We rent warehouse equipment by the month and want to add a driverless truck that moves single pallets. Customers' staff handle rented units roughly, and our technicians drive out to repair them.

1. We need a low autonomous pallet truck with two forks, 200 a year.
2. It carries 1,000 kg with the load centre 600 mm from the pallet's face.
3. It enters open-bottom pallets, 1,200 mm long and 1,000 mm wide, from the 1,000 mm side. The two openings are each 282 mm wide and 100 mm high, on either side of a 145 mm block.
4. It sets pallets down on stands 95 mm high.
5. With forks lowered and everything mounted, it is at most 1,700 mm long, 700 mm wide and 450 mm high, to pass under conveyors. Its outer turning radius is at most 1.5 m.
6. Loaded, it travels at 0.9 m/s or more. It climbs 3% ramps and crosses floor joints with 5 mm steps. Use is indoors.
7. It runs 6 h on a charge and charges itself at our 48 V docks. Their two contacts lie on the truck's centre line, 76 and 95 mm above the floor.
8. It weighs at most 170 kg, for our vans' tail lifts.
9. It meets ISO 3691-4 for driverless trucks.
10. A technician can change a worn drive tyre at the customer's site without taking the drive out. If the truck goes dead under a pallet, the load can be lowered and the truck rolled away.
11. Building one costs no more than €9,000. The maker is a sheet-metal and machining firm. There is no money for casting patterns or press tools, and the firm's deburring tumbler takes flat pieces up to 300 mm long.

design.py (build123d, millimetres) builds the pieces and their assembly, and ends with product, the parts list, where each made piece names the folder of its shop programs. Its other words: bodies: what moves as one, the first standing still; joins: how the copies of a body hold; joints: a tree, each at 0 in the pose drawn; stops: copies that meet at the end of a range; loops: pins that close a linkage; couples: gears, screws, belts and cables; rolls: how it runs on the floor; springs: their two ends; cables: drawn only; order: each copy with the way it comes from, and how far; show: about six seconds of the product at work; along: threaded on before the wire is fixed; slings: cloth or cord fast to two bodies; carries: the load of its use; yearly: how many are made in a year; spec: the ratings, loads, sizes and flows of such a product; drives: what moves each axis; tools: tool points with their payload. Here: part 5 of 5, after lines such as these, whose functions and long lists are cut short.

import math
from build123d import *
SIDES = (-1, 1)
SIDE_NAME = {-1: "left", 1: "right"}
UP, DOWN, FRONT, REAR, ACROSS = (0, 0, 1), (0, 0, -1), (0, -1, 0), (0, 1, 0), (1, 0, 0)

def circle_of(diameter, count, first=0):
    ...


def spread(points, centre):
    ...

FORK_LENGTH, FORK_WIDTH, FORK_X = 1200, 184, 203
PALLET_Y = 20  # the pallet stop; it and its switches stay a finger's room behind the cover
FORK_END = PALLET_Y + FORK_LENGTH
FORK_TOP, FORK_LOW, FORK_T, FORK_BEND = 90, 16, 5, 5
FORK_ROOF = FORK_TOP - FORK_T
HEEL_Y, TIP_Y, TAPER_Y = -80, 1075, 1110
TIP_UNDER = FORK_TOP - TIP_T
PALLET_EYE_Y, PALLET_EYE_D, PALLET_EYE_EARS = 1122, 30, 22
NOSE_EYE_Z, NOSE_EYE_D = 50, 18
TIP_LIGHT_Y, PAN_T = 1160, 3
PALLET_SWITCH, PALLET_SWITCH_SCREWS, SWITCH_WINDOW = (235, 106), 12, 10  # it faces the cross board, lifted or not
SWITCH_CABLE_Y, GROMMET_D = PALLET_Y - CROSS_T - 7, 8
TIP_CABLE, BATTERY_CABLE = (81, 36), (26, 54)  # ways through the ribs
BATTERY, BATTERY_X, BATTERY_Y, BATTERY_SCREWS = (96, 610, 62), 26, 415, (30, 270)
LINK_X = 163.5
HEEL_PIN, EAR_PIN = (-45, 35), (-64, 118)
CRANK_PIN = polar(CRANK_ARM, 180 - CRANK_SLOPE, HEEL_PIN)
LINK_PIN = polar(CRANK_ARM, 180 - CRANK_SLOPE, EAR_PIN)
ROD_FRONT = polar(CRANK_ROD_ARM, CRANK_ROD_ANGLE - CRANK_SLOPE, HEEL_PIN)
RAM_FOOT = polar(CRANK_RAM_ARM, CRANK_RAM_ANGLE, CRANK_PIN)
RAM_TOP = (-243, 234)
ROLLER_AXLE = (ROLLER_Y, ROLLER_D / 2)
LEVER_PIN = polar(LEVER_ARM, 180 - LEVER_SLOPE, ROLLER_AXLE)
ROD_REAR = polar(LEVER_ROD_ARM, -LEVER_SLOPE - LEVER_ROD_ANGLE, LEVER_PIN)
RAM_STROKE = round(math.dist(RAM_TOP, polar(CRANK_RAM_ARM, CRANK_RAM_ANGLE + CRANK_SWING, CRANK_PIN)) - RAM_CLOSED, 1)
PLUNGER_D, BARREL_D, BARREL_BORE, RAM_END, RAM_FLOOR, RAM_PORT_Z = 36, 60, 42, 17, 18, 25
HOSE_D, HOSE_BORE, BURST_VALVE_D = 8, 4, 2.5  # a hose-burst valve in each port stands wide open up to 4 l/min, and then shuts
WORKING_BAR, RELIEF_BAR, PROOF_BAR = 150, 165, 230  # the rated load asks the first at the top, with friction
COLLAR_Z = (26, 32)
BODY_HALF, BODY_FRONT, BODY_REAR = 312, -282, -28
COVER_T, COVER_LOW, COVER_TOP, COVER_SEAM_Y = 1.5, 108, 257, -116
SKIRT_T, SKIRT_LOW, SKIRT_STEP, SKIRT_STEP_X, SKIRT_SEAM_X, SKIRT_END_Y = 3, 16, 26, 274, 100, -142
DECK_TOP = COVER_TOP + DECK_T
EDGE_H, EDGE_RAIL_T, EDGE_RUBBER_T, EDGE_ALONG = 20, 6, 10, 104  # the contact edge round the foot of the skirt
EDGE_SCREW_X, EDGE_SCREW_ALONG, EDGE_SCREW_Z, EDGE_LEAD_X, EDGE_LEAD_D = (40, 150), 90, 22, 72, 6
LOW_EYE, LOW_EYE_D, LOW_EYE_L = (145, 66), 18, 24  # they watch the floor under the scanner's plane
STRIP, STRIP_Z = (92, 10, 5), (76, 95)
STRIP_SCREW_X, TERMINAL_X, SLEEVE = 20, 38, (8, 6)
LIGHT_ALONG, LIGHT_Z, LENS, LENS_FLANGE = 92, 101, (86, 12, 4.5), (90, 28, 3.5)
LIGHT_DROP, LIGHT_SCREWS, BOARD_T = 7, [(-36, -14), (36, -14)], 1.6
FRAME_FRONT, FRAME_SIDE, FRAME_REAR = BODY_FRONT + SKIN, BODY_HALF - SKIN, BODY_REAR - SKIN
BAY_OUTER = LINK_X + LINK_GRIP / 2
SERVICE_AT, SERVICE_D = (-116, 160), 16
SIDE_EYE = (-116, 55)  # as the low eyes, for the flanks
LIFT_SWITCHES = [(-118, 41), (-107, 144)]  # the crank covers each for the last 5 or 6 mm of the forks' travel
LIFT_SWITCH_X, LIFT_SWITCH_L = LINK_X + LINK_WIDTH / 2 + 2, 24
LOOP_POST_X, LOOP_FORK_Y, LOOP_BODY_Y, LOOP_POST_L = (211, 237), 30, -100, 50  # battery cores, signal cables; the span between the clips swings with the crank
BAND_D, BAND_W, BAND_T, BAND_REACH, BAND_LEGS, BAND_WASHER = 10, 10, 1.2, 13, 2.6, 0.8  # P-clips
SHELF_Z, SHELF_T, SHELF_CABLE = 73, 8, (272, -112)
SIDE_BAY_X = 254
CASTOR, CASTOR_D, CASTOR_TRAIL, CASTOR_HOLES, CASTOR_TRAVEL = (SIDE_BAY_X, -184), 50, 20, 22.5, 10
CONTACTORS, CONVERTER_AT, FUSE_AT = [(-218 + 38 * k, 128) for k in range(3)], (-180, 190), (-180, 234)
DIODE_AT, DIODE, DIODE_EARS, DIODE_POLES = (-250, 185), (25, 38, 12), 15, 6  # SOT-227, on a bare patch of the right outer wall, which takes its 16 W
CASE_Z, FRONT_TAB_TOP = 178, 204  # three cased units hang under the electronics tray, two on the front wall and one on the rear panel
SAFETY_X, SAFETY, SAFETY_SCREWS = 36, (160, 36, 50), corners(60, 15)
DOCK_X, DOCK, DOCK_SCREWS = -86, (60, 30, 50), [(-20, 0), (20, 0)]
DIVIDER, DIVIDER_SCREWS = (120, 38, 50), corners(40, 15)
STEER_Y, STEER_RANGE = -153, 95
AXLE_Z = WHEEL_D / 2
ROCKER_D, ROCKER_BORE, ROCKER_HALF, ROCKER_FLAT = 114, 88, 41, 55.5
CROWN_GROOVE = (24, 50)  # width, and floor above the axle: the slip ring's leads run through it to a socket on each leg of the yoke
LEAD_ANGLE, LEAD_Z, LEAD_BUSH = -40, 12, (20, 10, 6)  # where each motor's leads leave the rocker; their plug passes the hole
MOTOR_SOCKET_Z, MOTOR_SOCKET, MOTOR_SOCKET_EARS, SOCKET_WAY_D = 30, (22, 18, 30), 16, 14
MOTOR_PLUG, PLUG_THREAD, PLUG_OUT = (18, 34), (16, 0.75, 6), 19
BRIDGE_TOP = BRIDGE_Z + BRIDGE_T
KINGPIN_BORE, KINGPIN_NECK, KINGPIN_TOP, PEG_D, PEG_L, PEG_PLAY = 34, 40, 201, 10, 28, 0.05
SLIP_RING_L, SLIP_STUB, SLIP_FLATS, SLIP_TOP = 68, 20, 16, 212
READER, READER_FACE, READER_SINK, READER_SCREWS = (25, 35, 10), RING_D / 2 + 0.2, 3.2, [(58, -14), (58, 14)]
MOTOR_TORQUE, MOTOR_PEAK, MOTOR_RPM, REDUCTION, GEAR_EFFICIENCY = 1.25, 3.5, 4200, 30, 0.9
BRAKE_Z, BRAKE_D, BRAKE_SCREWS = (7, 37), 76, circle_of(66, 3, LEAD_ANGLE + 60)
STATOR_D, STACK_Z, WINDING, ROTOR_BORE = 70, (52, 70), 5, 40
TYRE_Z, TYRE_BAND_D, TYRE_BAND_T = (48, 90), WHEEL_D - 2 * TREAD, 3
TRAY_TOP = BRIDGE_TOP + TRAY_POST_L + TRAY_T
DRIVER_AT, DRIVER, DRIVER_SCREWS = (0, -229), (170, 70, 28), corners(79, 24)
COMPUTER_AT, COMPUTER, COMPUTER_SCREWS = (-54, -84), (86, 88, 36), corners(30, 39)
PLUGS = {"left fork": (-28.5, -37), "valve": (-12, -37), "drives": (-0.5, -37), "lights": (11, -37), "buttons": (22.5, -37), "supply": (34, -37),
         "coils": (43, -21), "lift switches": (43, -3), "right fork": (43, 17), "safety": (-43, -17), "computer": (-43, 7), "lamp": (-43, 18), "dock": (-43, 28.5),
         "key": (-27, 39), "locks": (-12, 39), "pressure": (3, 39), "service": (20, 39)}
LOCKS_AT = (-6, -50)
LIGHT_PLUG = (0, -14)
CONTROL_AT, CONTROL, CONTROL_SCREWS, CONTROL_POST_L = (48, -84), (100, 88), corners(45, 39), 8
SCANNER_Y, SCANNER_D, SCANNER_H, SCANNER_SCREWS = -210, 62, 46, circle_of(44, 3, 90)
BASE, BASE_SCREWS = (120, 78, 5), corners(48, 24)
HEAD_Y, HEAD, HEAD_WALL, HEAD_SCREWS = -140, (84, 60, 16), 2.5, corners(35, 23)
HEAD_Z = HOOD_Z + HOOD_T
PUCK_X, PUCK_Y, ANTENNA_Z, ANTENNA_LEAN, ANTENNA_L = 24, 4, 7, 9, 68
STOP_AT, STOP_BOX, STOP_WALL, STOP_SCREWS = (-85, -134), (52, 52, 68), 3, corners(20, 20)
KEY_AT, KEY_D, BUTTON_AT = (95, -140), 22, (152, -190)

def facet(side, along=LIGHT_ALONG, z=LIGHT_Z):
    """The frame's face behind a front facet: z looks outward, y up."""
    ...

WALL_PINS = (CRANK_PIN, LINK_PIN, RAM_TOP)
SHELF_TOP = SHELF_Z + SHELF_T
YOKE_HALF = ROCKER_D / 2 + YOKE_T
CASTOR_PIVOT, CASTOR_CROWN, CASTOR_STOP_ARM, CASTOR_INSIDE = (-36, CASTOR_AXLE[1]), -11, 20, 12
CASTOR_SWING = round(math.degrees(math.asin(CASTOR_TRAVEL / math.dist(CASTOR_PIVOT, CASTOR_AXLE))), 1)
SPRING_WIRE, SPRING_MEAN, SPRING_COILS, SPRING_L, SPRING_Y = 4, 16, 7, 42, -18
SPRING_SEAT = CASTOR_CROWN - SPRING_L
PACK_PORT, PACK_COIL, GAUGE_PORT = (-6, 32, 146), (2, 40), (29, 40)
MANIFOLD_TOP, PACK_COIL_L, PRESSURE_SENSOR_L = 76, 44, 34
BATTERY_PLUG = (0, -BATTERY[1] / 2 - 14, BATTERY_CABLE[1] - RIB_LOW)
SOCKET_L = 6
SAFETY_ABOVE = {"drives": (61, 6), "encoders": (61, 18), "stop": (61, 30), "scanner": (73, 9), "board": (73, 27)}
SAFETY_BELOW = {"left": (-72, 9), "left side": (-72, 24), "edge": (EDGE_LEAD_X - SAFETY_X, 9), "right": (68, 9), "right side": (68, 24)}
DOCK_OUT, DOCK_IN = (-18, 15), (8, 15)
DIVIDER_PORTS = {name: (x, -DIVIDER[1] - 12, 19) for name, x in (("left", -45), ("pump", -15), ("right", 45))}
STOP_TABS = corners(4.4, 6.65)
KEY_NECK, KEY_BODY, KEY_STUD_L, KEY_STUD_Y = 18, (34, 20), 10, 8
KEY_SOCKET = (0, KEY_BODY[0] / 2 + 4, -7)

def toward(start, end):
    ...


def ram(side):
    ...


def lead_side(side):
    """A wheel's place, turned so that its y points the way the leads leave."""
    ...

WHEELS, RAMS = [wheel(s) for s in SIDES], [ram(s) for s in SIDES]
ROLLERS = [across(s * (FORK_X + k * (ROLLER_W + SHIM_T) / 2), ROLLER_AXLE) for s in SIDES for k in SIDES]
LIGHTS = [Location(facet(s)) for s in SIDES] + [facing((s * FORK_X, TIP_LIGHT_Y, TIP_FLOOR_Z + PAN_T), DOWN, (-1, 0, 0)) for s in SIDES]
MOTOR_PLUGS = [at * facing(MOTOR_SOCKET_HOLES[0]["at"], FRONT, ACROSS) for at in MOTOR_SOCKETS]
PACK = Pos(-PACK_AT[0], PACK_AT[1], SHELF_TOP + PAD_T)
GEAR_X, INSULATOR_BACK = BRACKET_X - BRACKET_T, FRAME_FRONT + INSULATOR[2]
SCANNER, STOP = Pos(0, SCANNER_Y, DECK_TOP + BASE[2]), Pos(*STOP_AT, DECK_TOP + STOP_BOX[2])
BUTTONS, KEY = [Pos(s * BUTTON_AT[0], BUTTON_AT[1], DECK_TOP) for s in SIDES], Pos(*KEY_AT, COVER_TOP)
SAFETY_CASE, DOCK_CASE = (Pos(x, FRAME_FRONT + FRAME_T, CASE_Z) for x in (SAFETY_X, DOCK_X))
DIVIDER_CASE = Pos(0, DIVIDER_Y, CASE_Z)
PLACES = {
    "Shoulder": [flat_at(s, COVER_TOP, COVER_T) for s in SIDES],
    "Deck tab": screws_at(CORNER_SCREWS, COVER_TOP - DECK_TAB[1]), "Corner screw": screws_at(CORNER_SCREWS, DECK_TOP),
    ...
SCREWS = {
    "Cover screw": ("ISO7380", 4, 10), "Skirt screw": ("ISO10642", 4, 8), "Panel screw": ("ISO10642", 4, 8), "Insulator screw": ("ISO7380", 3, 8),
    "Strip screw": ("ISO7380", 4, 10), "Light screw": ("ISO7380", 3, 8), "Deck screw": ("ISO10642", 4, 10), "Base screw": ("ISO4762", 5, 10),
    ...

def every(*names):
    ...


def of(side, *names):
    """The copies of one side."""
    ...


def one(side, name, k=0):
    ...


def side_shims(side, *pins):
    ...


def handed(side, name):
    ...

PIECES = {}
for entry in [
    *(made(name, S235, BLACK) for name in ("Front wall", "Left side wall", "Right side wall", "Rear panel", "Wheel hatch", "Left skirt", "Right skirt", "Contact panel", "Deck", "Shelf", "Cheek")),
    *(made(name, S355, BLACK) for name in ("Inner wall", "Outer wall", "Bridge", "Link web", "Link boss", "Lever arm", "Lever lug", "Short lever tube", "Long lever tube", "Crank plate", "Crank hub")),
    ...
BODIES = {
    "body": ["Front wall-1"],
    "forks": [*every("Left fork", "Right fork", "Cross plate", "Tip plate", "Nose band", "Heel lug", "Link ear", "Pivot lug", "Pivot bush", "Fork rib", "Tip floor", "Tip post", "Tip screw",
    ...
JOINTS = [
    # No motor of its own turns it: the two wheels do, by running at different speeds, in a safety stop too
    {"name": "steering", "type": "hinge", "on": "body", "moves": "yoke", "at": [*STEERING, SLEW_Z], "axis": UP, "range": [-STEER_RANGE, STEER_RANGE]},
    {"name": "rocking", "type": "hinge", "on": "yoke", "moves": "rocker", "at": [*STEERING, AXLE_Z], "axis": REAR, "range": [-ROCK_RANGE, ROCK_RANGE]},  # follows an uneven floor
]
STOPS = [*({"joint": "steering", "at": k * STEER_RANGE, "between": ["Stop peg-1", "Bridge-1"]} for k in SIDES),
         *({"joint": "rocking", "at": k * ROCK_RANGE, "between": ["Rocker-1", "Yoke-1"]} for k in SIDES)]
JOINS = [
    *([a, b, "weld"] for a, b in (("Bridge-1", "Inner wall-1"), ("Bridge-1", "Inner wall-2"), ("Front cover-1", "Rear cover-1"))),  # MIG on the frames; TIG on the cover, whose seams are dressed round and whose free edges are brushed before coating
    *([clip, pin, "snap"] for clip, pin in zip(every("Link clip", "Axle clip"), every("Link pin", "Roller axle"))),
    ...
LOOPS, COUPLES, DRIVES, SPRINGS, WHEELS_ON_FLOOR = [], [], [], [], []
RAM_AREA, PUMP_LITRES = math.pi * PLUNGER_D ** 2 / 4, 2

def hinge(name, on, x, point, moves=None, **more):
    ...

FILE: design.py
for s in SIDES:
    side, x, fork = SIDE_NAME[s], s * LINK_X, handed(s, "fork")
    crank, link, pull, lever, barrel, plunger, tyre, rotor, swivel, arm, castor = (f"{side} {name}" for name in (
        "crank", "link", "rod", "lever", "barrel", "plunger", "wheel", "rotor", "castor swivel", "castor arm", "castor wheel"))
    BODIES |= {
        crank: of(s, "Crank plate", "Crank hub", "Crank bush", "Crank pin", "Pin cap", "Pin cap screw"),
        link: of(s, "Link web", "Link boss", "Link bush"),
        pull: of(s, "Pull rod", "Front rod eye", "Rear rod eye", "Eye bush", "Front jam nut", "Rear jam nut"),
        lever: of(s, "Lever arm", "Lever lug", "Short lever tube", "Long lever tube", "Eye pin", "Lever pin", "Lever shim", "Keeper screw", "Roller axle", "Axle shim", "Axle clip",
                  "Roller bearing inner ring", "Roller shim"),
        barrel: of(s, "Ram barrel", "Ram gland", "Rod seal", "Wiper", "Gland O-ring", "Back-up ring", "Barrel bush", "Hose fitting"),
        plunger: of(s, "Plunger", "Plunger bush"),
        tyre: of(s, "Wheel rim", "Tyre band", "Tyre", "Hub cap", "Rim screw", "Output screw", "Reducer output", "Wheel bearing outer ring"),
        rotor: of(s, "Rotor shaft", "Rotor ring", "Motor bearing inner ring", "Brake disc", "Encoder magnet", "Reducer sun"),
        swivel: of(s, "Castor fork", "Castor spring"),
        arm: of(s, "Castor arm"),
        castor: of(s, "Castor wheel"),
    }
    JOINTS += [
        hinge(barrel, "body", x, RAM_TOP),
        {"name": f"{side} ram", "type": "slide", "on": barrel, "moves": plunger, "at": [x, *RAM_TOP], "axis": list(Vector(toward(RAM_TOP, RAM_FOOT)).normalized()), "range": [0, RAM_STROKE]},
        hinge(crank, "body", x, CRANK_PIN), hinge(link, "body", x, LINK_PIN),
        *([hinge("fork heel", crank, x, HEEL_PIN, "forks")] if s < 0 else []),
        hinge(pull, crank, x, ROD_FRONT), hinge(lever, "forks", s * FORK_X, LEVER_PIN),
        hinge(tyre, "rocker", s * sum(TYRE_Z) / 2, (STEER_Y, AXLE_Z)), hinge(rotor, "rocker", s * STACK_Z[0], (STEER_Y, AXLE_Z)),
        {"name": swivel, "type": "hinge", "on": "body", "moves": swivel, "at": [s * CASTOR[0], CASTOR[1], SHELF_Z], "axis": UP},
        hinge(arm, swivel, s * CASTOR[0], (CASTOR[1] + CASTOR_PIVOT[0], CASTOR_D / 2), range=[0, CASTOR_SWING]),
        hinge(castor, arm, s * CASTOR[0], (CASTOR[1] + CASTOR_TRAIL, CASTOR_D / 2)),
    ]
    STOPS += [{"joint": arm, "at": at, "between": of(s, "Castor arm", "Castor fork")} for at in (0, CASTOR_SWING)]
    SPRINGS.append({"copy": one(s, "Castor spring"), **{end: [body, [s * CASTOR[0], CASTOR[1] + SPRING_Y, SHELF_Z + z]] for end, body, z in (("from", swivel, CASTOR_CROWN), ("to", arm, SPRING_SEAT))}})
    for k, where in enumerate(("inner", "outer")):
        roller = f"{side} {where} roller"
        BODIES[roller] = [one(s, "Roller core", k), one(s, "Roller tread", k), *of(s, "Roller bearing outer ring")[2 * k:2 * k + 2]]
        JOINTS.append(hinge(roller, lever, ROLLERS[s + 1 + k].position.X, ROLLER_AXLE))
        JOINS += [[one(s, "Roller tread", k), one(s, "Roller core", k), "overmould"], *([ring, one(s, "Roller core", k), "press"] for ring in BODIES[roller][2:])]
        WHEELS_ON_FLOOR.append([roller, one(s, "Roller tread", k)])
    WHEELS_ON_FLOOR += [[tyre, one(s, "Tyre")], [castor, one(s, "Castor wheel")]]
    LOOPS += [{"between": pair, "at": [x, *point], "axis": ACROSS} for pair, point in (
        ([plunger, crank], RAM_FOOT), ([link, "forks"], EAR_PIN), ([pull, lever], ROD_REAR), *([([crank, "forks"], HEEL_PIN)] if s > 0 else []))]
    STOPS += [{"joint": f"{side} ram", "at": at, "between": [one(s, "Plunger"), one(s, name)]} for at, name in ((0, "Ram barrel"), (RAM_STROKE, "Ram gland"))]
    COUPLES.append({"follows": rotor, "drive": tyre, "ratio": REDUCTION, "between": [one(s, "Reducer sun"), one(s, "Reducer output")], "unit": True})
    DRIVES += [
        {"joint": tyre, "by": [one(s, "Stator stack"), one(s, "Rotor ring")], "rated": round(MOTOR_TORQUE * REDUCTION * GEAR_EFFICIENCY, 1),
         "peak": round(MOTOR_PEAK * REDUCTION * GEAR_EFFICIENCY), "speed": MOTOR_RPM * 6 / REDUCTION, "brake": True},
        {"joint": f"{side} ram", "by": [one(s, "Ram barrel"), one(s, "Plunger")], "rated": round(WORKING_BAR * RAM_AREA / 10, -2), "peak": round(RELIEF_BAR * RAM_AREA / 10, -2),
         "speed": round(PUMP_LITRES * 1e6 / 60 / (2 * RAM_AREA), 1), "brake": True},  # the flow divider keeps the rams in step, and a lock valve holds each
    ]
    JOINS += [
        *([copy, "Front wall-1", "weld"] for copy in (*of(s, "Inner wall", "Outer wall", "Shelf"), handed(s, "side wall"))),
        *([copy, one(s, "Outer wall"), "weld"] for copy in (one(s, "Shelf"), handed(s, "side wall"))),
        *([copy, handed(s, "side wall"), "weld"] for copy in of(s, "Shelf", "Cheek")), ["Rear panel-1", one(s, "Inner wall"), "weld"],
        *([one(s, "Shoulder"), cover, "weld"] for cover in every("Front cover", "Rear cover")), [one(s, "Deck tab"), "Front cover-1", "weld"],
        *([copy, fork, "weld"] for copy in (*of(s, "Heel lug", "Link ear", "Pivot lug", "Fork rib", "Tip plate", "Nose band"), "Cross plate-1")),
        [one(s, "Nose band"), one(s, "Tip plate"), "weld"], *([lug, one(s, "Fork rib"), "weld"] for lug in of(s, "Heel lug")),
        *([boss, one(s, "Link web"), "weld"] for boss in of(s, "Link boss")), *([one(s, "Crank hub"), plate, "weld"] for plate in of(s, "Crank plate")),
        *([one(s, tube), plate, "weld"] for k, tube in enumerate(("Short lever tube", "Long lever tube")) for plate in (one(s, "Lever arm", k), one(s, "Lever lug"))),
        # Bushes are sold oversize for their holes, and are drawn as fitted
        *([bush, one(s, seat, k * len(of(s, seat)) // len(of(s, name))), "press"] for name, seat in (
            ("Pivot bush", "Pivot lug"), ("Crank bush", "Crank plate"), ("Link bush", "Link boss"), ("Barrel bush", "Ram barrel"), ("Plunger bush", "Plunger"),
            ("Wheel bearing outer ring", "Wheel rim"), ("Motor bearing inner ring", "Rotor shaft"))
          for k, bush in enumerate(of(s, name))),
        *([bush, eye, "press"] for bush, eye in zip(of(s, "Eye bush"), of(s, "Front rod eye", "Rear rod eye"))),
        [one(s, "Eye pin"), one(s, "Lever lug"), "press"],
        [one(s, "Tyre"), one(s, "Tyre band"), "overmould"], [one(s, "Grommet"), fork, "snap"],
        *([one(s, "Bellows"), frame, "glue"] for frame in of(s, "Bellows foot", "Bellows head")),
        [one(s, "Rod seal"), one(s, "Ram gland"), "press"],  # folded into its closed groove, where its lips hold it
        *([one(s, a), one(s, b), "glue"] for a, b in (("Stator stack", "Motor housing"), ("Rotor ring", "Rotor shaft"), ("Encoder magnet", "Rotor shaft"), ("Shaft encoder", "Brake body"))),
    ]

def put(names, way=None, travel=0):
    names = [names] if isinstance(names, str) else names
    return {"put": names, "from": list(way), "travel": travel} if way else {"put": names}


def own_way(copy):
    name, _, number = copy.rpartition("-")
    return tuple(round(v, 5) + 0.0 for v in Plane(PLACES[name][int(number) - 1]).z_dir)


def fit(names, travel=None, sign=1):
    """Steps for copies that each come along their own axis: screws, pins and bushes."""
    steps = []
    for way in dict.fromkeys(map(own_way, names)):
        alike = [copy for copy in names if own_way(copy) == way]
        steps.append(put(alike, [sign * v for v in way], travel or SCREWS[alike[0].rpartition("-")[0]][2] + 2))
    return steps


def group(name, *steps):
    return {"group": name, "steps": list(steps)}


def shimmed(pins, travel):
    """Headed pins go in with their shims on them."""
    return [put(f"@shimmed {pin.lower()}", own_way(pin), travel) for pin in pins]


def lift_side(s):
    """Builds the linkage of one side: lever with rollers, rod, ram and crank."""
    side, out, inward = SIDE_NAME[s], (s, 0, 0), (-s, 0, 0)
    down_ram, along_rod = own_way(one(s, "Plunger")), own_way(one(s, "Pull rod"))
    back_rod = [-v for v in along_rod]
    inner, outer = of(s, "Roller bearing inner ring"), of(s, "Roller bearing outer ring")
    return [
        *(group(f"{side} roller {k + 1}", put(one(s, "Roller core", k)), {"put": [one(s, "Roller tread", k)], "in_place": "poured"},
                *(put([inner[n], outer[n]], own_way(inner[n]), 20) for n in (2 * k, 2 * k + 1))) for k in range(2)),
        *(group(f"{side} eye {k + 1}", put(eye), put(one(s, "Eye bush", k), out, 35)) for k, eye in enumerate(of(s, "Front rod eye", "Rear rod eye"))),
        group(f"{side} rod", put(one(s, "Pull rod")), put(one(s, "Front jam nut"), back_rod, 45), put(one(s, "Rear jam nut"), along_rod, 45),
              put(f"@{side} eye 1", back_rod, 35), put(f"@{side} eye 2", along_rod, 35)),
        group(f"{side} gland", put(one(s, "Ram gland")), put(one(s, "Rod seal"), [-v for v in down_ram], 20), put(one(s, "Wiper"), down_ram, 12),
              *(put(ring, [-v for v in down_ram], 25) for ring in of(s, "Back-up ring", "Gland O-ring"))),
        group(f"{side} ram", put(one(s, "Ram barrel")), *fit(of(s, "Barrel bush"), 30), put(one(s, "Plunger"), down_ram, 100), put(f"@{side} gland", down_ram, 80),
              put(one(s, "Plunger bush"), out, 30)),
        group(f"{side} crank", put(one(s, "Crank hub")), put(one(s, "Crank plate", 0), inward, 10), put(one(s, "Crank plate", 1), out, 10), *fit(of(s, "Crank bush"), 15)),
        group(f"{side} linkage", put(one(s, "Lever lug")), put(one(s, "Short lever tube"), inward, 10), put(one(s, "Long lever tube"), out, 10),
              put(one(s, "Lever arm", 0), inward, 10), put(one(s, "Lever arm", 1), out, 10),
              put(f"@{side} rod", DOWN, 50), put(one(s, "Eye pin"), inward, 60),
              put(f"@{side} roller 1", REAR, 90), put(f"@{side} roller 2", REAR, 90), put(of(s, "Roller shim"), REAR, 60),
              *shimmed(of(s, "Roller axle"), 150), *fit(of(s, "Axle clip"), 8),
              put(f"@{side} crank", FRONT, 60), put(one(s, "Crank pin", 0), inward, 65), put(f"@{side} ram", UP, 60),
              put(one(s, "Crank pin", 1), inward, 65), *fit(of(s, "Pin cap"), 8), *fit(of(s, "Pin cap screw"))),
        group(f"{side} link", put(one(s, "Link web")), put(of(s, "Link boss"), out, 40), *fit(of(s, "Link bush"), 15)),
    ]


def light(k, way):
    return [put(f"Lens-{k}", way, 12), put(f"Light board-{k}", way, 10), *fit(every("Light screw")[2 * k - 2:2 * k])]


def loop_clips(s, end, travel=12):
    return [step for name in ("cable clip", "clip washer", "clip screw") for step in fit(of(s, f"{end} {name}"), travel)]


def fork_welding(s):
    return [put(of(s, "Fork rib"), DOWN, 80), put(of(s, "Heel lug", "Pivot lug"), DOWN, 80), put(of(s, "Link ear"), UP, 20),
            put(one(s, "Tip plate"), REAR, 20), put(one(s, "Nose band"), REAR, 160)]


def fork_fitting(s):
    side, (pins, clips) = SIDE_NAME[s], (of(s, name)[len(WALL_PINS):] for name in ("Link pin", "Link clip"))
    return [*fit(of(s, "Pivot bush"), 15), put(f"@{side} linkage", DOWN, 260), put(of(s, "Lever shim"), DOWN, 70), *fit(of(s, "Lever pin"), 180, -1), *fit(of(s, "Keeper screw")),
            put(f"@{side} link", UP, 50), put(side_shims(s, HEEL_PIN), DOWN, 40), put(side_shims(s, EAR_PIN), UP, 40), *shimmed(pins, 100), *fit(clips, 8), *fit(of(s, "Hose fitting"), 12),
            put(one(s, "Pallet eye"), DOWN, 90), *fit(of(s, "Eye screw")), put(one(s, "Nose eye"), REAR, 45), put(one(s, "Nose eye nut"), FRONT, 36),
            *fit(of(s, "Tip post"), 10), put(f"@{side} tip floor", DOWN, 30), *fit(of(s, "Tip screw")),
            *fit(of(s, "Fork clip post"), 12), *loop_clips(s, "Fork"), put(one(s, "Grommet"), UP, 12), put(one(s, "Pallet switch"), FRONT, 15), *fit(of(s, "Switch screw")), put(f"@{side} battery", DOWN, 80), *fit(of(s, "Battery tray screw"))]


def motor_steps(s):
    side, out, inward = SIDE_NAME[s], (s, 0, 0), (-s, 0, 0)
    small, large = (list(zip(of(s, f"{name} bearing inner ring"), of(s, f"{name} bearing outer ring"))) for name in ("Motor", "Wheel"))
    return [
        group(f"{side} rotor", put(one(s, "Rotor shaft")), put(one(s, "Rotor ring"), inward, 70), put(list(small[0]), inward, 45), put(list(small[1]), out, 22),
              put(one(s, "Encoder magnet"), inward, 10)),
        group(f"{side} motor", put(one(s, "Motor housing")), put(of(s, "Stator stack", "Stator windings", "Hall board"), inward, 45), put(f"@{side} rotor", inward, 60),
              put(one(s, "End shield"), inward, 50), *fit(of(s, "Shield screw")), put(of(s, "Brake body", "Brake disc"), inward, 40), *fit(of(s, "Brake screw")),
              put(one(s, "Shaft encoder"), inward, 10)),
        group(f"{side} wheel", put(one(s, "Wheel rim")), put(list(large[0]), inward, 20), put(one(s, "Wheel spacer"), out, 30),
              put(list(large[1]), out, 25)),
        group(f"{side} tyre", put(one(s, "Tyre band")), {"put": of(s, "Tyre"), "in_place": "poured"}),
    ]


def wheel_fitting(s):
    side, out = SIDE_NAME[s], (s, 0, 0)
    return [put(f"@{side} motor", out, 50), *fit(of(s, "Flange screw")), *fit(of(s, "Lead bush"), 12), put(f"@{side} wheel", out, 55), put(of(s, "Reducer ring", "Reducer sun", "Reducer output"), out, 20),
            *fit(of(s, "Reducer screw")), put(f"@{side} tyre", out, 55), put(one(s, "Hub cap"), out, 25), *fit(of(s, "Output screw")), *fit(of(s, "Rim screw"))]


def panel_mount(name, nut, travel):
    return [*fit(every(name), travel), *fit(every(nut), travel)]


CRANK_PIVOTS = [one(s, "Link pin") for s in SIDES]  # their shims are stood in the shelves' reliefs first
ORDER = [
    *(group(f"shimmed {pin.lower()}", put(pin), *fit([shim], 150, -1)) for pin, shim in zip(every("Link pin", "Roller axle"), every("Link shim", "Axle shim")) if pin not in CRANK_PIVOTS),
    *(step for s in SIDES for step in lift_side(s)),
    *(group(f"{SIDE_NAME[s]} tip floor", put(one(s, "Tip floor")), *light(k, UP)) for s, k in zip(SIDES, (3, 4))),
    *(group(f"{SIDE_NAME[s]} battery", put(handed(s, "battery tray")), put(one(s, "Battery"), UP, 10), *fit(of(s, "Battery screw"))) for s in SIDES),
    group("fork frame", put("Cross plate-1"), *(step for s in SIDES for step in (put(handed(s, "fork"), DOWN, 90), *fork_welding(s))), *(step for s in SIDES for step in fork_fitting(s))),
    group("rear panel", put("Rear panel-1"), *fit(every("Rear cover nut", "Hatch nut"), 5)),
    group("body frame", put("Bridge-1"), *(put(one(s, "Inner wall"), (s, 0, 0), 20) for s in SIDES), put("Front wall-1", FRONT, 60), put("@rear panel", REAR, 20),
          *(step for s in SIDES for step in (put(one(s, "Outer wall"), REAR, 250), put(one(s, "Shelf"), REAR, 200), put(handed(s, "side wall"), REAR, 200), put(one(s, "Cheek"), REAR, 20))),
          put("Wheel hatch-1", REAR, 10), *fit(every("Hatch screw"))),
    *(step for s in SIDES for step in motor_steps(s)),
    group("axle", put("Rocker-1"), *fit(every("Trunnion bush"), 15), *(step for s in SIDES for step in wheel_fitting(s))),
    group("drive unit", put("Kingpin-1"), put(every("Slip ring case", "Slip ring stub"), UP, 75), put("Slip ring set screw-1", FRONT, 12),
          put(every("Slew inner ring", "Slew outer ring"), UP, 60), put("Stop peg-1", REAR, 15), put("Bearing housing-1", UP, 55),
          *fit(every("Outer ring screw")), *fit(every("Housing dowel"), 20), put("Yoke-1", DOWN, 15), *fit(every("Inner ring screw")),
          *fit(every("Motor socket"), 15), *fit(every("Socket screw")),
          put("@axle", DOWN, 110), *fit(every("Trunnion"), 28), *fit(every("Trunnion screw")), *fit(every("Motor plug"), 15)),
    group("power pack", put("Power pack-1"), *fit(every("Pressure sensor"), 100)),
    group("power gear", put("Power bracket-1"), *fit(every("Bracket nut", "Gear nut"), 5), put(every("Contactor", "Converter", "Fuse holder"), (-1, 0, 0), 100), *fit(every("Gear screw"))),
    group("electronics", put("Electronics tray-1"), *fit(every("Unit nut"), 5), put(every("Drive controller", "Computer"), UP, 10), *fit(every("Unit screw")), *fit(every("Board post"), 14, -1),
          put("Control board-1", UP, 30), *fit(every("Board screw"))),
    *(group(f"{SIDE_NAME[s]} skirt", put(handed(s, "skirt")), *light(k, tuple(-facet(s).z_dir)), *fit(of(s, "Low eye"), 28)) for s, k in zip(SIDES, (1, 2))),
    group("contacts", put("Contact panel-1"), put("Insulator-1", REAR, 10), *fit(every("Insulator screw")), put(every("Charging strip"), FRONT, 10),
          *(step for name in ("Strip washer", "Strip screw", "Contact sleeve", "Ring terminal", "Terminal washer", "Terminal screw") for step in fit(every(name), 14))),
    group("cover", put("Front cover-1"), put("Rear cover-1", REAR, 20), put(every("Shoulder", "Deck tab"), UP, 10), *fit(every("Cover grommet"), 8)),
    group("radio head", put("Radio head-1"), *panel_mount("Rod antenna", "Antenna nut", 10), *panel_mount("Puck antenna", "Puck nut", 18), *panel_mount("Status lamp", "Lamp nut", 18)),
    group("mast", put("Sensor post-1"), *fit(every("Fork lock screw")), put("Scanner hood-1", UP, 10), *fit(every("Hood screw")), put("@radio head", UP, 10), *fit(every("Head screw"), 22)),
    group("scanner", put("Scanner base-1"), put(every("Scanner body", "Scanner window"), UP, 10), *fit(every("Scanner screw"))),
    group("stop box", put("Stop box-1"), put(every("Stop button body", "Stop button head"), UP, 40), put("Stop nut-1", DOWN, 70), put("Stop contacts-1", DOWN, 70)),
    group("deck", put("Deck-1"), *fit(every("Base nut"), 5), *fit(every("Deck grommet"), 10), put("@scanner", UP, 10), *fit(every("Base screw")), put("@mast", UP, 60), *fit(every("Post screw")), put("@stop box", UP, 140),
          *fit(every("Stop box screw"), 16), *panel_mount("Deck button", "Button nut", 30), put("Key switch-1", DOWN, 25), put("Key nut-1", UP, 20), put("Key-1", UP, 20)),
    put("@fork frame"), put("@body frame", UP, 260),
    *(step for s in SIDES for step in (put(side_shims(s, CRANK_PIN), DOWN, 90), put(side_shims(s, LINK_PIN, RAM_TOP), UP, 100),
                                       put(one(s, "Link shim"), UP, 30), *fit([one(s, "Link pin")], 200),
                                       *shimmed(of(s, "Link pin")[1:len(WALL_PINS)], 200), *fit(of(s, "Link clip")[:len(WALL_PINS)], 8))),
    *(step for s in SIDES for step in loop_clips(s, "Body", 200)),
    *({"put": [copy], "path": [[36, 0, 0], [0, 0, rise]]} for name in ("Lift switch", "Lift switch nut") for copy, rise in zip(every(name), (-60, 130))),
    *panel_mount("Service socket", "Service nut", 16), *fit(every("Side eye"), 28),
    put(every("Safety controller", "Dock converter", "Flow divider"), UP, 120), *fit(every("Case screw")),
    put("@contacts", FRONT, 30), *fit(every("Panel screw")), *(put(f"@{SIDE_NAME[s]} skirt", FRONT, 150) for s in SIDES), *fit(every("Skirt screw")),
    put(every("Edge rail", "Contact edge"), FRONT, 20), *fit(every("Edge screw")),
    put("@drive unit", DOWN, 210), *fit(every("Housing screw")), put("Encoder ring-1", UP, 80), put("Ring set screw-1", REAR, 12), put("Encoder reader-1", UP, 80), *fit(every("Reader screw")),
    put("Pack pad-1", UP, 190), put("@power pack", UP, 190), *fit(every("Pack screw")), put("Charge diode-1", FRONT, 40), *fit(every("Diode screw")),
    put("@power gear", UP, 190), *fit(every("Bracket screw")),
    *(put(of(s, "Castor plate", "Castor fork", "Castor arm", "Castor spring", "Castor wheel"), DOWN, 80) for s in SIDES), *fit(every("Castor screw")),
    *fit(every("Tray post"), 80), put("@electronics", UP, 70), *fit(every("Tray screw")),
    *(put(of(s, "Bellows", "Bellows foot", "Bellows head"), UP, 170) for s in SIDES), *fit(every("Bellows foot screw")),
    put("@cover", UP, 160), *fit(every("Cover screw", "Rear cover screw", "Bellows head screw")), put("@deck", UP, 40), *fit(every("Deck screw", "Corner screw")),
]


def cable(d, finish, *legs, bend=3.2):
    """Each leg is a body and the corners of a run that is tied to it; from one leg to the next the cable hangs free. bend is the corners' radius, in diameters."""
    through = []
    for body, *corners in legs:
        corners = [Vector(corner) for corner in corners]
        ways = [(b - a).normalized() for a, b in zip(corners, corners[1:])]
        stations = [(corners[0], ways[0])]
        for corner, come, go in zip(corners[1:], ways, ways[1:]):
            cut = bend * d * math.tan(math.radians(come.get_angle(go) / 2))
            stations += [(corner - come * cut, come), (corner + go * cut, go)]
        through += [[body, [round(v, 2) for v in point], [round(v, 3) for v in way]] for point, way in [*stations, (corners[-1], ways[-1])]]
    return {"d": d, "finish": finish, "through": through}


def sided(side, *points, shift=(0, 0, 0)):
    return [(side * (x + shift[0]), y + shift[1], z + shift[2]) for x, y, z in points]


def into(plug, height, shift=(0, 0)):
    """Down into a plug of the control board."""
    (x, y), = spread(spread([PLUGS[plug]], CONTROL_AT), shift)
    return [(x, y, height), (x, y, TRAY_TOP + CONTROL_POST_L + BOARD_T)]


def from_light(light, rise):
    return [(light * Pos(*LIGHT_PLUG, -LENS_FLANGE[2] - BOARD_T - z)).position for z in (0, rise)]


POWER, SIGNAL, HOSE = "orange rubber", "grey plastic", "black rubber"
CEILING, LANE = COVER_TOP - 7, 240  # thin cables run fore and aft under the deck, the others across below them
CONTACTOR_FACE, COIL_X, CONVERTER_FACE, FUSE_FACE = GEAR_X - 52, GEAR_X - 40, GEAR_X - 30, GEAR_X - 28
(CHARGE_Y, _), (MAIN_Y, _), (PUMP_Y, _) = CONTACTORS
DRIVER_FACE, COMPUTER_FACE = DRIVER_AT[1] + DRIVER[1] / 2, COMPUTER_AT[1] - COMPUTER[1] / 2 + 10
FOUR = [(1, 1, 1), (1, -1, -1), (-1, 1, -1), (-1, -1, 1)]  # places in a bundle, apart whichever way it runs
BUNDLE = [tuple(2.2 * v for v in place) for place in [*FOUR, (0, 0, 0)]]


def on_body(d, finish, *corners):
    return cable(d, finish, ("body", *corners))


def both_leads(d, apart, *corners):
    return [on_body(d, POWER, *(Vector(corner) + Vector(apart) * k * (d / 2 + 0.1) for corner in corners)) for k in SIDES]


def at_socket(case, place, way, height):
    """From a socket of a hung unit, straight up or down to a height."""
    mouth = (case * Pos(*place, way * (SAFETY[2] / 2 + SOCKET_L))).position
    return [tuple(mouth), (mouth.X, mouth.Y, height)]


def drive_cables(s):
    """Three phases, Hall sensors, brake and encoder of one wheel leave the rocker, and hang in a loop to their plug. The slip ring's leads come to its socket
    under the yoke's roof. Above the ring, the phases and one signal cable go on to the drive controller."""
    gap, plug = (BRAKE_D + ROCKER_BORE) / 4, MOTOR_PLUGS[s > 0]

    def to_plug(d, finish, place, *start):
        (x, z), length = place, MOTOR_PLUG[1]
        inside = [(lead_side(s) * Pos(point)).position for point in (*start, (x, ROCKER_D / 2 + 2, LEAD_Z + z))]
        return cable(d, finish, ("rocker", *inside), ("yoke", *((plug * Pos(-z, x, end)).position for end in (length + 1, length))))

    def from_stator(d, finish, x, place):
        return to_plug(d, finish, place, (x, 30, 45.8), (x, gap - 0.2, 34), (place[0], gap, LEAD_Z + place[1]))

    def to_socket(finish, x):
        ring, roof, socket = KINGPIN_TOP - SLIP_RING_L, AXLE_Z + CROWN_GROOVE[1] + 3, AXLE_Z + MOTOR_SOCKET_Z
        return cable(3, finish, ("yoke", *((x, STEER_Y + s * y, z) for y, z in ((6, ring), (6, roof), (36, roof), (56, socket), (YOKE_HALF, socket)))))

    def above(d, finish, y, height):
        return on_body(d, finish, *sided(s, (4.5, STEER_Y + y, SLIP_TOP), (4.5, STEER_Y + y, height), (4.5, DRIVER_FACE, height)))

    hall, *phases, brake, encoder = circle_of(6.4, 6)  # their places in the bush and the plug
    return [*(from_stator(3, POWER, x, place) for x, place in zip((4.9, -4.9, -8.1), phases)), from_stator(2.5, SIGNAL, 8, hall),
            to_plug(3, SIGNAL, brake, (brake[0], BRAKE_D / 2, LEAD_Z + brake[1])),
            to_plug(3, SIGNAL, encoder, (encoder[0], 23, 4), (encoder[0], gap - 2, 4), (encoder[0], gap + 7, LEAD_Z + encoder[1])),
            *(to_socket(finish, 3.2 * (k - 1.5)) for k, finish in enumerate((POWER, POWER, POWER, SIGNAL))),
            *(above(3, POWER, 3.2 * k - 6, 3.2 * k + 223) for k in range(3)), above(4, SIGNAL, 4.2, 233.2)]


def through_clip(k):
    """Where the k-th clips of a side hold their cables: across the truck, and the heights on the fork and on the body."""
    out = BAND_T + BAND_D / 2
    return LOOP_POST_X[k] + BAND_REACH, FORK_ROOF - LOOP_POST_L - out, SHELF_TOP + out


def fork_cables(s):
    """Battery with its data cable, three sensors and floor light of one fork. Between their clips they lie in an S of 60 mm radius or more."""
    wall, low, plug, level = FORK_X + TIP_CABLE[0], TIP_CABLE[1], f"{SIDE_NAME[s]} fork", BATTERY_CABLE[1]
    leave, arrive, rise = LOOP_FORK_Y - BAND_W / 2, LOOP_BODY_Y + BAND_W / 2, -120
    socket = (FORK_X + BATTERY_X, BATTERY_Y + BATTERY_PLUG[1], level)
    x, fork_z, body_z = through_clip(0)
    stud = (KEY_AT[0], KEY_AT[1] + KEY_STUD_Y, COVER_TOP - KEY_BODY[1] - KEY_STUD_L / 2)
    plus, minus = ([(221.7, rise, 228), (200, -137, 228), (124, -137, 230), (stud[0] + 3, *stud[1:])], [(226.3, rise, 226), (244, -147, 226), (FUSE_FACE, -147, 226)]) if s > 0 else (
        [(-221.7, rise, 241), (-200, -140, 241), (-112, -140, 241), (-75, -163, 243), (55, -163, 243), (66, stud[1], stud[2]), (stud[0] - 3, *stud[1:])],
        [(-226.3, rise, 241), (-204, -145, 241), (-114, -145, 241), (-77, -168, 243), (105, -168, 243), (124, -163, 241), (FUSE_FACE, -163, 241)])
    cables = [cable(4.5, POWER, ("forks", *sided(s, socket, (socket[0], 72, level), (x, 46, fork_z), (x, leave, fork_z), shift=(2.3 * k, 0, 0))),
                    ("body", *sided(s, (x, arrive, body_z), (x, rise, body_z), shift=(2.3 * k, 0, 0)), *run)) for k, run in zip(SIDES, (plus, minus))]
    x = through_clip(1)[0]
    tips = [sided(s, (FORK_X, PALLET_EYE_Y, TIP_UNDER - 10), (FORK_X, PALLET_EYE_Y, 52), (wall - 6, PALLET_EYE_Y - 4, 42)),
            sided(s, (FORK_X, FORK_END - 36, NOSE_EYE_Z), (FORK_X, TIP_LIGHT_Y + 10, NOSE_EYE_Z), (wall - 3, TAPER_Y + 2, low)),
            [*from_light(LIGHTS[2 + (s > 0)], 14), (s * (wall - 10), TAPER_Y + 2, low - 2)]]
    starts = [*(start + sided(s, (wall, TIP_Y + 10, low), (wall, 60, low), (x, 46, fork_z), shift=shift) for start, shift in zip(tips, BUNDLE)),
              sided(s, (PALLET_SWITCH[0], SWITCH_CABLE_Y, PALLET_SWITCH[1] - 9), (PALLET_SWITCH[0], SWITCH_CABLE_Y, 68), (x + 12, 52, 58)) + sided(s, (x, 52, fork_z), shift=BUNDLE[3]),
              sided(s, (socket[0] + 6.5, *socket[1:]), (socket[0] + 6.5, 66, level), (x, 44, fork_z))]
    for start, shift in zip(starts, BUNDLE):
        lane = sided(s, (x, arrive, body_z), (x, rise + 2, body_z), (x, rise + 2, 238), (104, rise + 2, 238), shift=shift)
        cables.append(cable(3, SIGNAL, ("forks", *start, *sided(s, (x, leave, fork_z), shift=shift)), ("body", *lane, *into(plug, 240 + shift[2], (s * shift[0], shift[1])))))
    return cables


def ram_hose(s):
    """From the flow divider over the bridge. It curves freely to the ram's swinging port."""
    port, tip = (DIVIDER_CASE * Pos(DIVIDER_PORTS[SIDE_NAME[s]])).position, ram(s) * Pos(0, BARREL_D / 2 + 16, RAM_PORT_Z)
    return cable(HOSE_D, HOSE, ("body", port, (port.X, -122, port.Z), (s * 100, -126, port.Z)), (f"{SIDE_NAME[s]} barrel", (tip * Pos(0, 4, 0)).position, tip.position), bend=5)


def pump_hose():
    outlet, inlet = (PACK * Pos(PACK_PORT)).position, (DIVIDER_CASE * Pos(DIVIDER_PORTS["pump"])).position
    return cable(HOSE_D, HOSE, ("body", outlet, (-130, -152, outlet.Z), (-92, -152, inlet.Z + 1), (-55, -146, inlet.Z + 1), (inlet.X, -112, inlet.Z), inlet), bend=5)


def terminal(side, z):
    return side * (TERMINAL_X + 16), FRAME_FRONT + SLEEVE[1] + 3, z


def to_diode(pole, start):
    return [(x, DIODE_AT[0], DIODE_AT[1] + pole * DIODE_POLES) for x in (start, BAY_OUTER + DIODE[2])]


def side_eye_cable(s):
    """Up through the shelf, forward along the outer wall, and through the notches of the link walls."""
    x, wall, high = SHELF_CABLE[0], BAY_OUTER + 3, 112
    run = sided(s, (FRAME_SIDE - LOW_EYE_L, *SIDE_EYE), (x, *SIDE_EYE), (x, SIDE_EYE[0], 88), (x - 10, -106, high), (wall, -106, high), (wall, -257.5, high), (114, -257.5, high))
    mouth, below = at_socket(SAFETY_CASE, SAFETY_BELOW[f"{SIDE_NAME[s]} side"], -1, 137)
    return on_body(3, SIGNAL, *run, *([(-98, *below[1:])] if s < 0 else []), below, mouth)


def from_pack(place, high, height):
    """Up from what stands on the power pack's manifold."""
    top = (PACK * Pos(*place, MANIFOLD_TOP + high)).position
    return [top, (top.X, top.Y, height)]


CABLES = [
    *(each for s in SIDES for each in drive_cables(s) + fork_cables(s)),
    *map(ram_hose, SIDES), pump_hose(),
    # 48 V: master switch to fuses; fuses to main contactor, charge contactor (plus through the diode) and converter; main contactor to drive controller and pump contactor; pump motor; charging strips
    on_body(4.5, POWER, (KEY_AT[0] + 3, KEY_AT[1] - KEY_STUD_Y, 232), (124, -156, 234), (FUSE_FACE, -156, 234)),
    *both_leads(4, REAR, (FUSE_FACE, -198, 234), (218, -198, 234), (218, MAIN_Y - 8, 141), (CONTACTOR_FACE, MAIN_Y - 8, 141)),
    on_body(3, POWER, (FUSE_FACE, -207, 230), (221, -207, 230), (221, CHARGE_Y + 8, 141), (CONTACTOR_FACE, CHARGE_Y + 8, 141)),
    on_body(3, POWER, (FUSE_FACE, -213, 230), (238, -213, 230), *to_diode(1, 238)),
    on_body(3, POWER, (CONTACTOR_FACE, CHARGE_Y - 8, 141), (229, CHARGE_Y - 8, 141), *to_diode(-1, 229)),
    on_body(3, POWER, (FUSE_FACE, -186, 230), (248, -186, 230), (248, -186, 205), (CONVERTER_FACE, -186, 205)),
    *both_leads(4, (1, 0, 1), (CONTACTOR_FACE - 2, MAIN_Y + 4, 116), (213, MAIN_Y + 4, 116), (213, -174, 231), (120, -174, 231), (102, -204, 225), (DRIVER[0] / 2 - 14, -204, 225)),
    *both_leads(4, UP, (CONTACTOR_FACE, MAIN_Y + 12, 122), (224, MAIN_Y + 12, 122), (224, PUMP_Y + 2, 116), (CONTACTOR_FACE, PUMP_Y + 2, 116)),
    *both_leads(4, REAR, (CONTACTOR_FACE, PUMP_Y - 8, 141), (215, PUMP_Y - 8, 141), (222, -174, LANE), (124, -174, LANE), (95, -186, 243), (-95, -186, 243), (-124, -170, LANE), (30 - SIDE_BAY_X, -170, LANE)),
    *(on_body(4.5, POWER, terminal(1, z), (85, INSULATOR_BACK + 6, z), (118, -256, way), (190, -254, way), (x, -252, way), (x, CHARGE_Y - 6, end), (CONTACTOR_FACE, CHARGE_Y - 6, end))
      for z, way, x, end in zip(STRIP_Z, (90, 98), (222, 215), (112, 122))),
    *(on_body(3, POWER, terminal(-1, z), (DOCK_X + DOCK_IN[0] + 2 * k, terminal(-1, z)[1], z), *at_socket(DOCK_CASE, (DOCK_IN[0] + 2 * k, DOCK_IN[1]), -1, 125)[::-1]) for k, z in zip(SIDES, STRIP_Z)),
    # Safety controller: stop button, scanner, contact edge, low and side eyes, the drives' stop signals and encoders, and control board
    *(on_body(1.6, SIGNAL, *((STOP * Pos(*tab, z)).position for z in (-34, -42)),
              *(Vector(corner) + Vector(place) * 0.9 for corner in [(*STOP_AT, DECK_TOP + 8), (*STOP_AT, 248), (STOP_AT[0], -244.5, 250), *at_socket(SAFETY_CASE, SAFETY_ABOVE["stop"], 1, 250)[::-1]]))
      for tab, place in zip(STOP_TABS, FOUR[::-1])),
    on_body(3, SIGNAL, (0, SCANNER_Y - 2.4, DECK_TOP + BASE[2]), (0, SCANNER_Y - 2.4, 243), (60, -265.5, 243), *at_socket(SAFETY_CASE, SAFETY_ABOVE["scanner"], 1, 243)[::-1]),
    on_body(3, SIGNAL, (EDGE_LEAD_X, FRAME_FRONT + SKIRT_T, EDGE_SCREW_Z), (EDGE_LEAD_X, -262, EDGE_SCREW_Z), (EDGE_LEAD_X, -262, 110), *at_socket(SAFETY_CASE, SAFETY_BELOW["edge"], -1, 130)[::-1]),
    *(on_body(3, SIGNAL, *sided(s, (LOW_EYE[0], -262, LOW_EYE[1] + LOW_EYE_D / 2), (LOW_EYE[0], -262, 110), (104, -264, 110)), *way, *at_socket(SAFETY_CASE, SAFETY_BELOW[SIDE_NAME[s]], -1, 134)[::-1])
      for s, way in zip(SIDES, ([(-104, -270, 134)], []))),
    *map(side_eye_cable, SIDES),
    *(on_body(d, SIGNAL, *at_socket(SAFETY_CASE, SAFETY_ABOVE[name], 1, 225), (83, y, 225), (DRIVER[0] / 2 - 12, y, 225)) for d, name, y in ((3, "drives", -253), (4, "encoders", -239))),
    on_body(5, SIGNAL, *at_socket(SAFETY_CASE, SAFETY_ABOVE["board"], 1, 243), (104, -215, 243), (60, -196, CEILING), (14, -170, CEILING), *into("safety", CEILING)),
    # 24 V and signals
    on_body(4, POWER, (CONVERTER_FACE, -165, 195), (236, -165, 195), (236, -161, 224), (70, -161, 224), (70, -138, 240), *into("supply", LANE)),
    on_body(3, POWER, *at_socket(DOCK_CASE, DOCK_OUT, 1, CEILING), (-104, -100, CEILING), *into("dock", CEILING)),
    on_body(4, SIGNAL, (FRAME_SIDE - 12, *SERVICE_AT), (278, *SERVICE_AT), (278, -110, 230), (215, -112.5, 231), (108, -112.5, 231), *into("service", 238)),
    *(on_body(2.5, SIGNAL, (COIL_X, y, 150), (COIL_X, y, 159), (232, y + 8 * k - 16, 159), (232, -125 - 3 * k, 233), (112, -125 - 3 * k, 233), *into("coils", 233, (0, 3 - 3 * k)))
      for k, (y, _) in enumerate(CONTACTORS[::-1])),
    *(on_body(3, SIGNAL, (LIFT_SWITCH_X + LIFT_SWITCH_L, *at), (x, *way), (x, way[0], 228), (210, y, 228), (112, y, 228), *into("lift switches", 232, (0, 4 * k - 2)))
      for k, (at, x, way, y) in enumerate(zip(LIFT_SWITCHES, (SHELF_CABLE[0], 238), ((SHELF_CABLE[1], LIFT_SWITCHES[0][1]), LIFT_SWITCHES[1]), (-121, -117.5)))),
    on_body(3, SIGNAL, *from_pack(PACK_COIL, PACK_COIL_L, 216), (-232, -127, 229), (-110, -127, 234), (-95, -132, 241), (20, -132, 241), *into("valve", 247)),
    on_body(3, SIGNAL, *from_pack(GAUGE_PORT, PRESSURE_SENSOR_L, 212), (-208, -122, 229), (-112, -112, 231), (-99.5, -101, 234), (-99.5, -66, CEILING), (-80, -51, CEILING + 4), (30, -51, CEILING + 4),
            *into("pressure", CEILING)),
    on_body(4, SIGNAL, (KEY * Pos(KEY_SOCKET)).position, (KEY_AT[0], -100, CEILING), *into("key", 247)),
    on_body(3, SIGNAL, (*LOCKS_AT, CASE_Z + DIVIDER[2] / 2 + 3), (*LOCKS_AT, 236), (20, LOCKS_AT[1], 236), *into("locks", 236)),
    on_body(4, SIGNAL, *into("drives", 236)[::-1], (45, -145, 236), (45, -163, 222), (45, DRIVER_FACE, 222)),
    on_body(4, SIGNAL, *into("computer", 232)[::-1], (COMPUTER_AT[0] + COMPUTER[0] / 2, COMPUTER_AT[1] + PLUGS["computer"][1], 232)),
    on_body(4, SIGNAL, (READER_FACE + READER[0] + 4, STEER_Y, BRIDGE_TOP + READER[2] / 2), (92, STEER_Y, BRIDGE_TOP + READER[2] / 2), (92, STEER_Y, 218), (62, -178, 218), (62, DRIVER_FACE, 218)),
    on_body(4.5, SIGNAL, (0, SCANNER_Y + 1.6, DECK_TOP + BASE[2]), (0, SCANNER_Y + 1.6, 241), (-18, -190, 247), (-45, -156, 248), (-55, -134, 228), (-55, COMPUTER_FACE, 228)),
    *(on_body(2.5, SIGNAL, *from_light(LIGHTS[s > 0], 9), *sided(s, (205, -258, 106), (120, -270, 106), (120, -270, 254), (70, -215, 254)), (59 + 2 * s, -170, 254), *into("lights", 254, (1.3 * s, 0))) for s in SIDES),
    *(on_body(2.5, SIGNAL, *sided(s, (*BUTTON_AT, DECK_TOP - 26), (*BUTTON_AT, 224), (118, BUTTON_AT[1] - 6, 224), (118, BUTTON_AT[1] - 6, CEILING + 1), (70, -174, CEILING + 1)),
              *([(60, -174, CEILING + 1)] if s < 0 else []), *into("buttons", CEILING + 1, (2 * s, 0))) for s in SIDES),
    *(on_body(1.4, SIGNAL, (s, HEAD_Y + PUCK_Y, HEAD_Z + HEAD[2] - 9), (s, HEAD_Y + PUCK_Y, 248), (s - 4, -125, 248), *into("lamp", 244 + s, (0, 1.25 * s))) for s in SIDES),
    *(on_body(1.8, HOSE, *sided(s, *start, (3, y, start[-1][2]), (3, y, end)), (x + 3 * s, -134, end), (x + 3 * s, COMPUTER_FACE, end)) for s in SIDES for start, y, x, end in (
        ([(HEAD[0] / 2 - 8, HEAD_Y, HEAD_Z + ANTENNA_Z)], HEAD_Y - 2, -37, 226),
        ([(PUCK_X, HEAD_Y + PUCK_Y, HEAD_Z + HEAD[2] - 8), (PUCK_X, HEAD_Y + PUCK_Y, HEAD_Z + 1.5)], HEAD_Y + 1, -24, 232))),
]

product = {
    "name": "Low-profile autonomous pallet truck, 1 t",
    "yearly": 200,
    "pieces": PIECES,
    "bodies": BODIES,
    "joins": JOINS,
    "joints": JOINTS,

    "stops": STOPS,
    "loops": LOOPS,
    "couples": COUPLES,
    "springs": SPRINGS,
    "slings": [[copy, "body", "forks"] for copy in every("Bellows")],
    "drives": DRIVES,
    "tools": [{"on": "Left fork-1", "at": [0, PALLET_Y + FORK_LENGTH / 2, FORK_TOP], "payload_kg": 1000}],  # the load centre, midway between the two forks
    "rolls": {"along": [0, 1, 0], "wheels": WHEELS_ON_FLOOR},
    # 48 V: two 14 Ah batteries in parallel, each with its own fuse, feed the fuse block through the keyed master switch, on single cores of 4 mm2.
    #   40 A fuse, 4 mm2: main contactor, then drive controller (26 A from the battery, 60 A for 2 s) and pump contactor (pump motor, 22 A, at a standstill).
    #   25 A fuse, 2.5 mm2: blocking diode, charge contactor and strips, 20 A. 5 A fuse: converter.
    # 24 V, 3.1 A at most, from the converter through the control board's 4 A fuse: computer with scanner, safety controller, coils, valves, lights and sensors.
    #   The dock converter hangs on the strips and feeds the same rail, so a dock wakes a truck whose batteries have cut off. Its output is the dock signal,
    #   and the charge contactor closes only on it. Behind the diode, strips and signal die with the charger, even while the contactor is closed.
    # Key: besides the battery's plus, one auxiliary contact breaks the dock converter's output, and the other the feed of the RUN and LIFT relays.
    #   With the key out, all three contactors and all valves are dead, on the dock too.
    # Drive controller: phases (14 A, 40 A peak, three cores of 2.5 mm2), Hall sensors, encoder and brake of each motor, through its plug and the slip ring; the steering encoder.
    #   Ways of each motor: U, V and W; 1 to 3 Hall sensors, 4 and 5 encoder A and B, 6 and 7 their 5 V and 0 V, 8 and 9 the brake coil, which shares no return.
    # Control board: lift switches, pallet switches, pallet and nose eyes, pressure sensor, dock signal and start button in; coils, valves, lights and lamp out;
    #   CAN to computer, drives, safety controller and both batteries, which report charge, current and temperature.
    #   Lifting: over 120 bar as the pallet leaves the floor (1070 kg), it sets the pallet down again and the truck does not drive off.
    #   Lowering: lowering and lock valves open. Under 20 bar the bypass valves open too, so that the empty forks need not turn the divider's gears.
    # Computer: scanner and four antennas.
    # Safety controller: both contacts of the stop button, key, reset, dock signal, the scanner's fields, low and side eyes, contact edge, nose eyes and the
    #   contactors' mirror contacts in; also encoder and Hall sensors of each wheel and the steering encoder, from which it has speed and direction on two channels.
    #   It watches only the fields that lie the way the truck moves, so a stopped truck can back away, and lengthens them with the speed.
    #   Body first: low eyes, 0.7 m at 1 m/s, for a stop of 0.51 m. Steered over 20 degrees: the side eye as well, 0.25 m. Forks first: nose eyes, 0.25 m.
    #   In the last two it holds the truck to 0.3 m/s, for a stop of 0.07 m. The scanner only adds to these.
    #   A field or too much speed has the drives brake on a ramp, still steering; after 0.8 s it takes their torque off on two channels and the brakes close.
    #   Mute: on the computer's request it drops the low eyes for the last 0.3 m to the dock, or the nose eyes in a pallet, but only under 0.08 m/s.
    #   The contact edge is never muted and closes the brakes at once, which stops that creep in 6 mm of its 10.
    #   Stop button and edge cut the pump contactor and the valves; the fields do not. The stop button also drops the main and charge contactors, until reset is pressed.
    # Service socket: 24 V from outside releases both brakes, or opens the valves to lower the load, with the truck's own supply dead.
    # The three 8 mm black runs are DN4 pressure hoses, with VG 22 oil. Orange runs from 4 mm up are single cores; grey ones are sheathed cables of several
    # Clips hold both ends of the lift's loops, which are sleeved. Other runs are held by ties, with edge strip where they pass a wall; none of these is drawn
    "cables": CABLES,
    "order": ORDER,
    "carries": [{"on": ["Left fork-1", "Right fork-1"], "newtons": 9810}],
    "show": [
        {"move": {"roll": 500}, "seconds": 1.2},
        {"move": {"left ram": RAM_STROKE, "right ram": RAM_STROKE}, "seconds": 1.6},
        {"move": {"roll": -200}, "seconds": 1.2},
        {"move": {"steering": 90}, "seconds": 0.8},
        {"move": {"steering": 0}, "seconds": 0.6},
        {"move": {"left ram": 0, "right ram": 0}, "seconds": 1.2},
    ],
    "spec": {"size": [2 * BODY_HALF, FORK_END - FRAME_FRONT + SKIRT_T + EDGE_RAIL_T + EDGE_RUBBER_T, None], "grams": 145000, "volts": 48, "run_hours": 6,
             "loads": [{"in": barrel, "bar": PROOF_BAR} for barrel in every("Ram barrel")],
             "flows": [{"of": "oil", "bar": PROOF_BAR, "in": list((at * Pos(0, BARREL_D / 2 + 14, RAM_PORT_Z)).position), "out": list((at * Pos(0, 0, COLLAR_Z[1])).position), "bore": BURST_VALVE_D} for at in RAMS]},
}
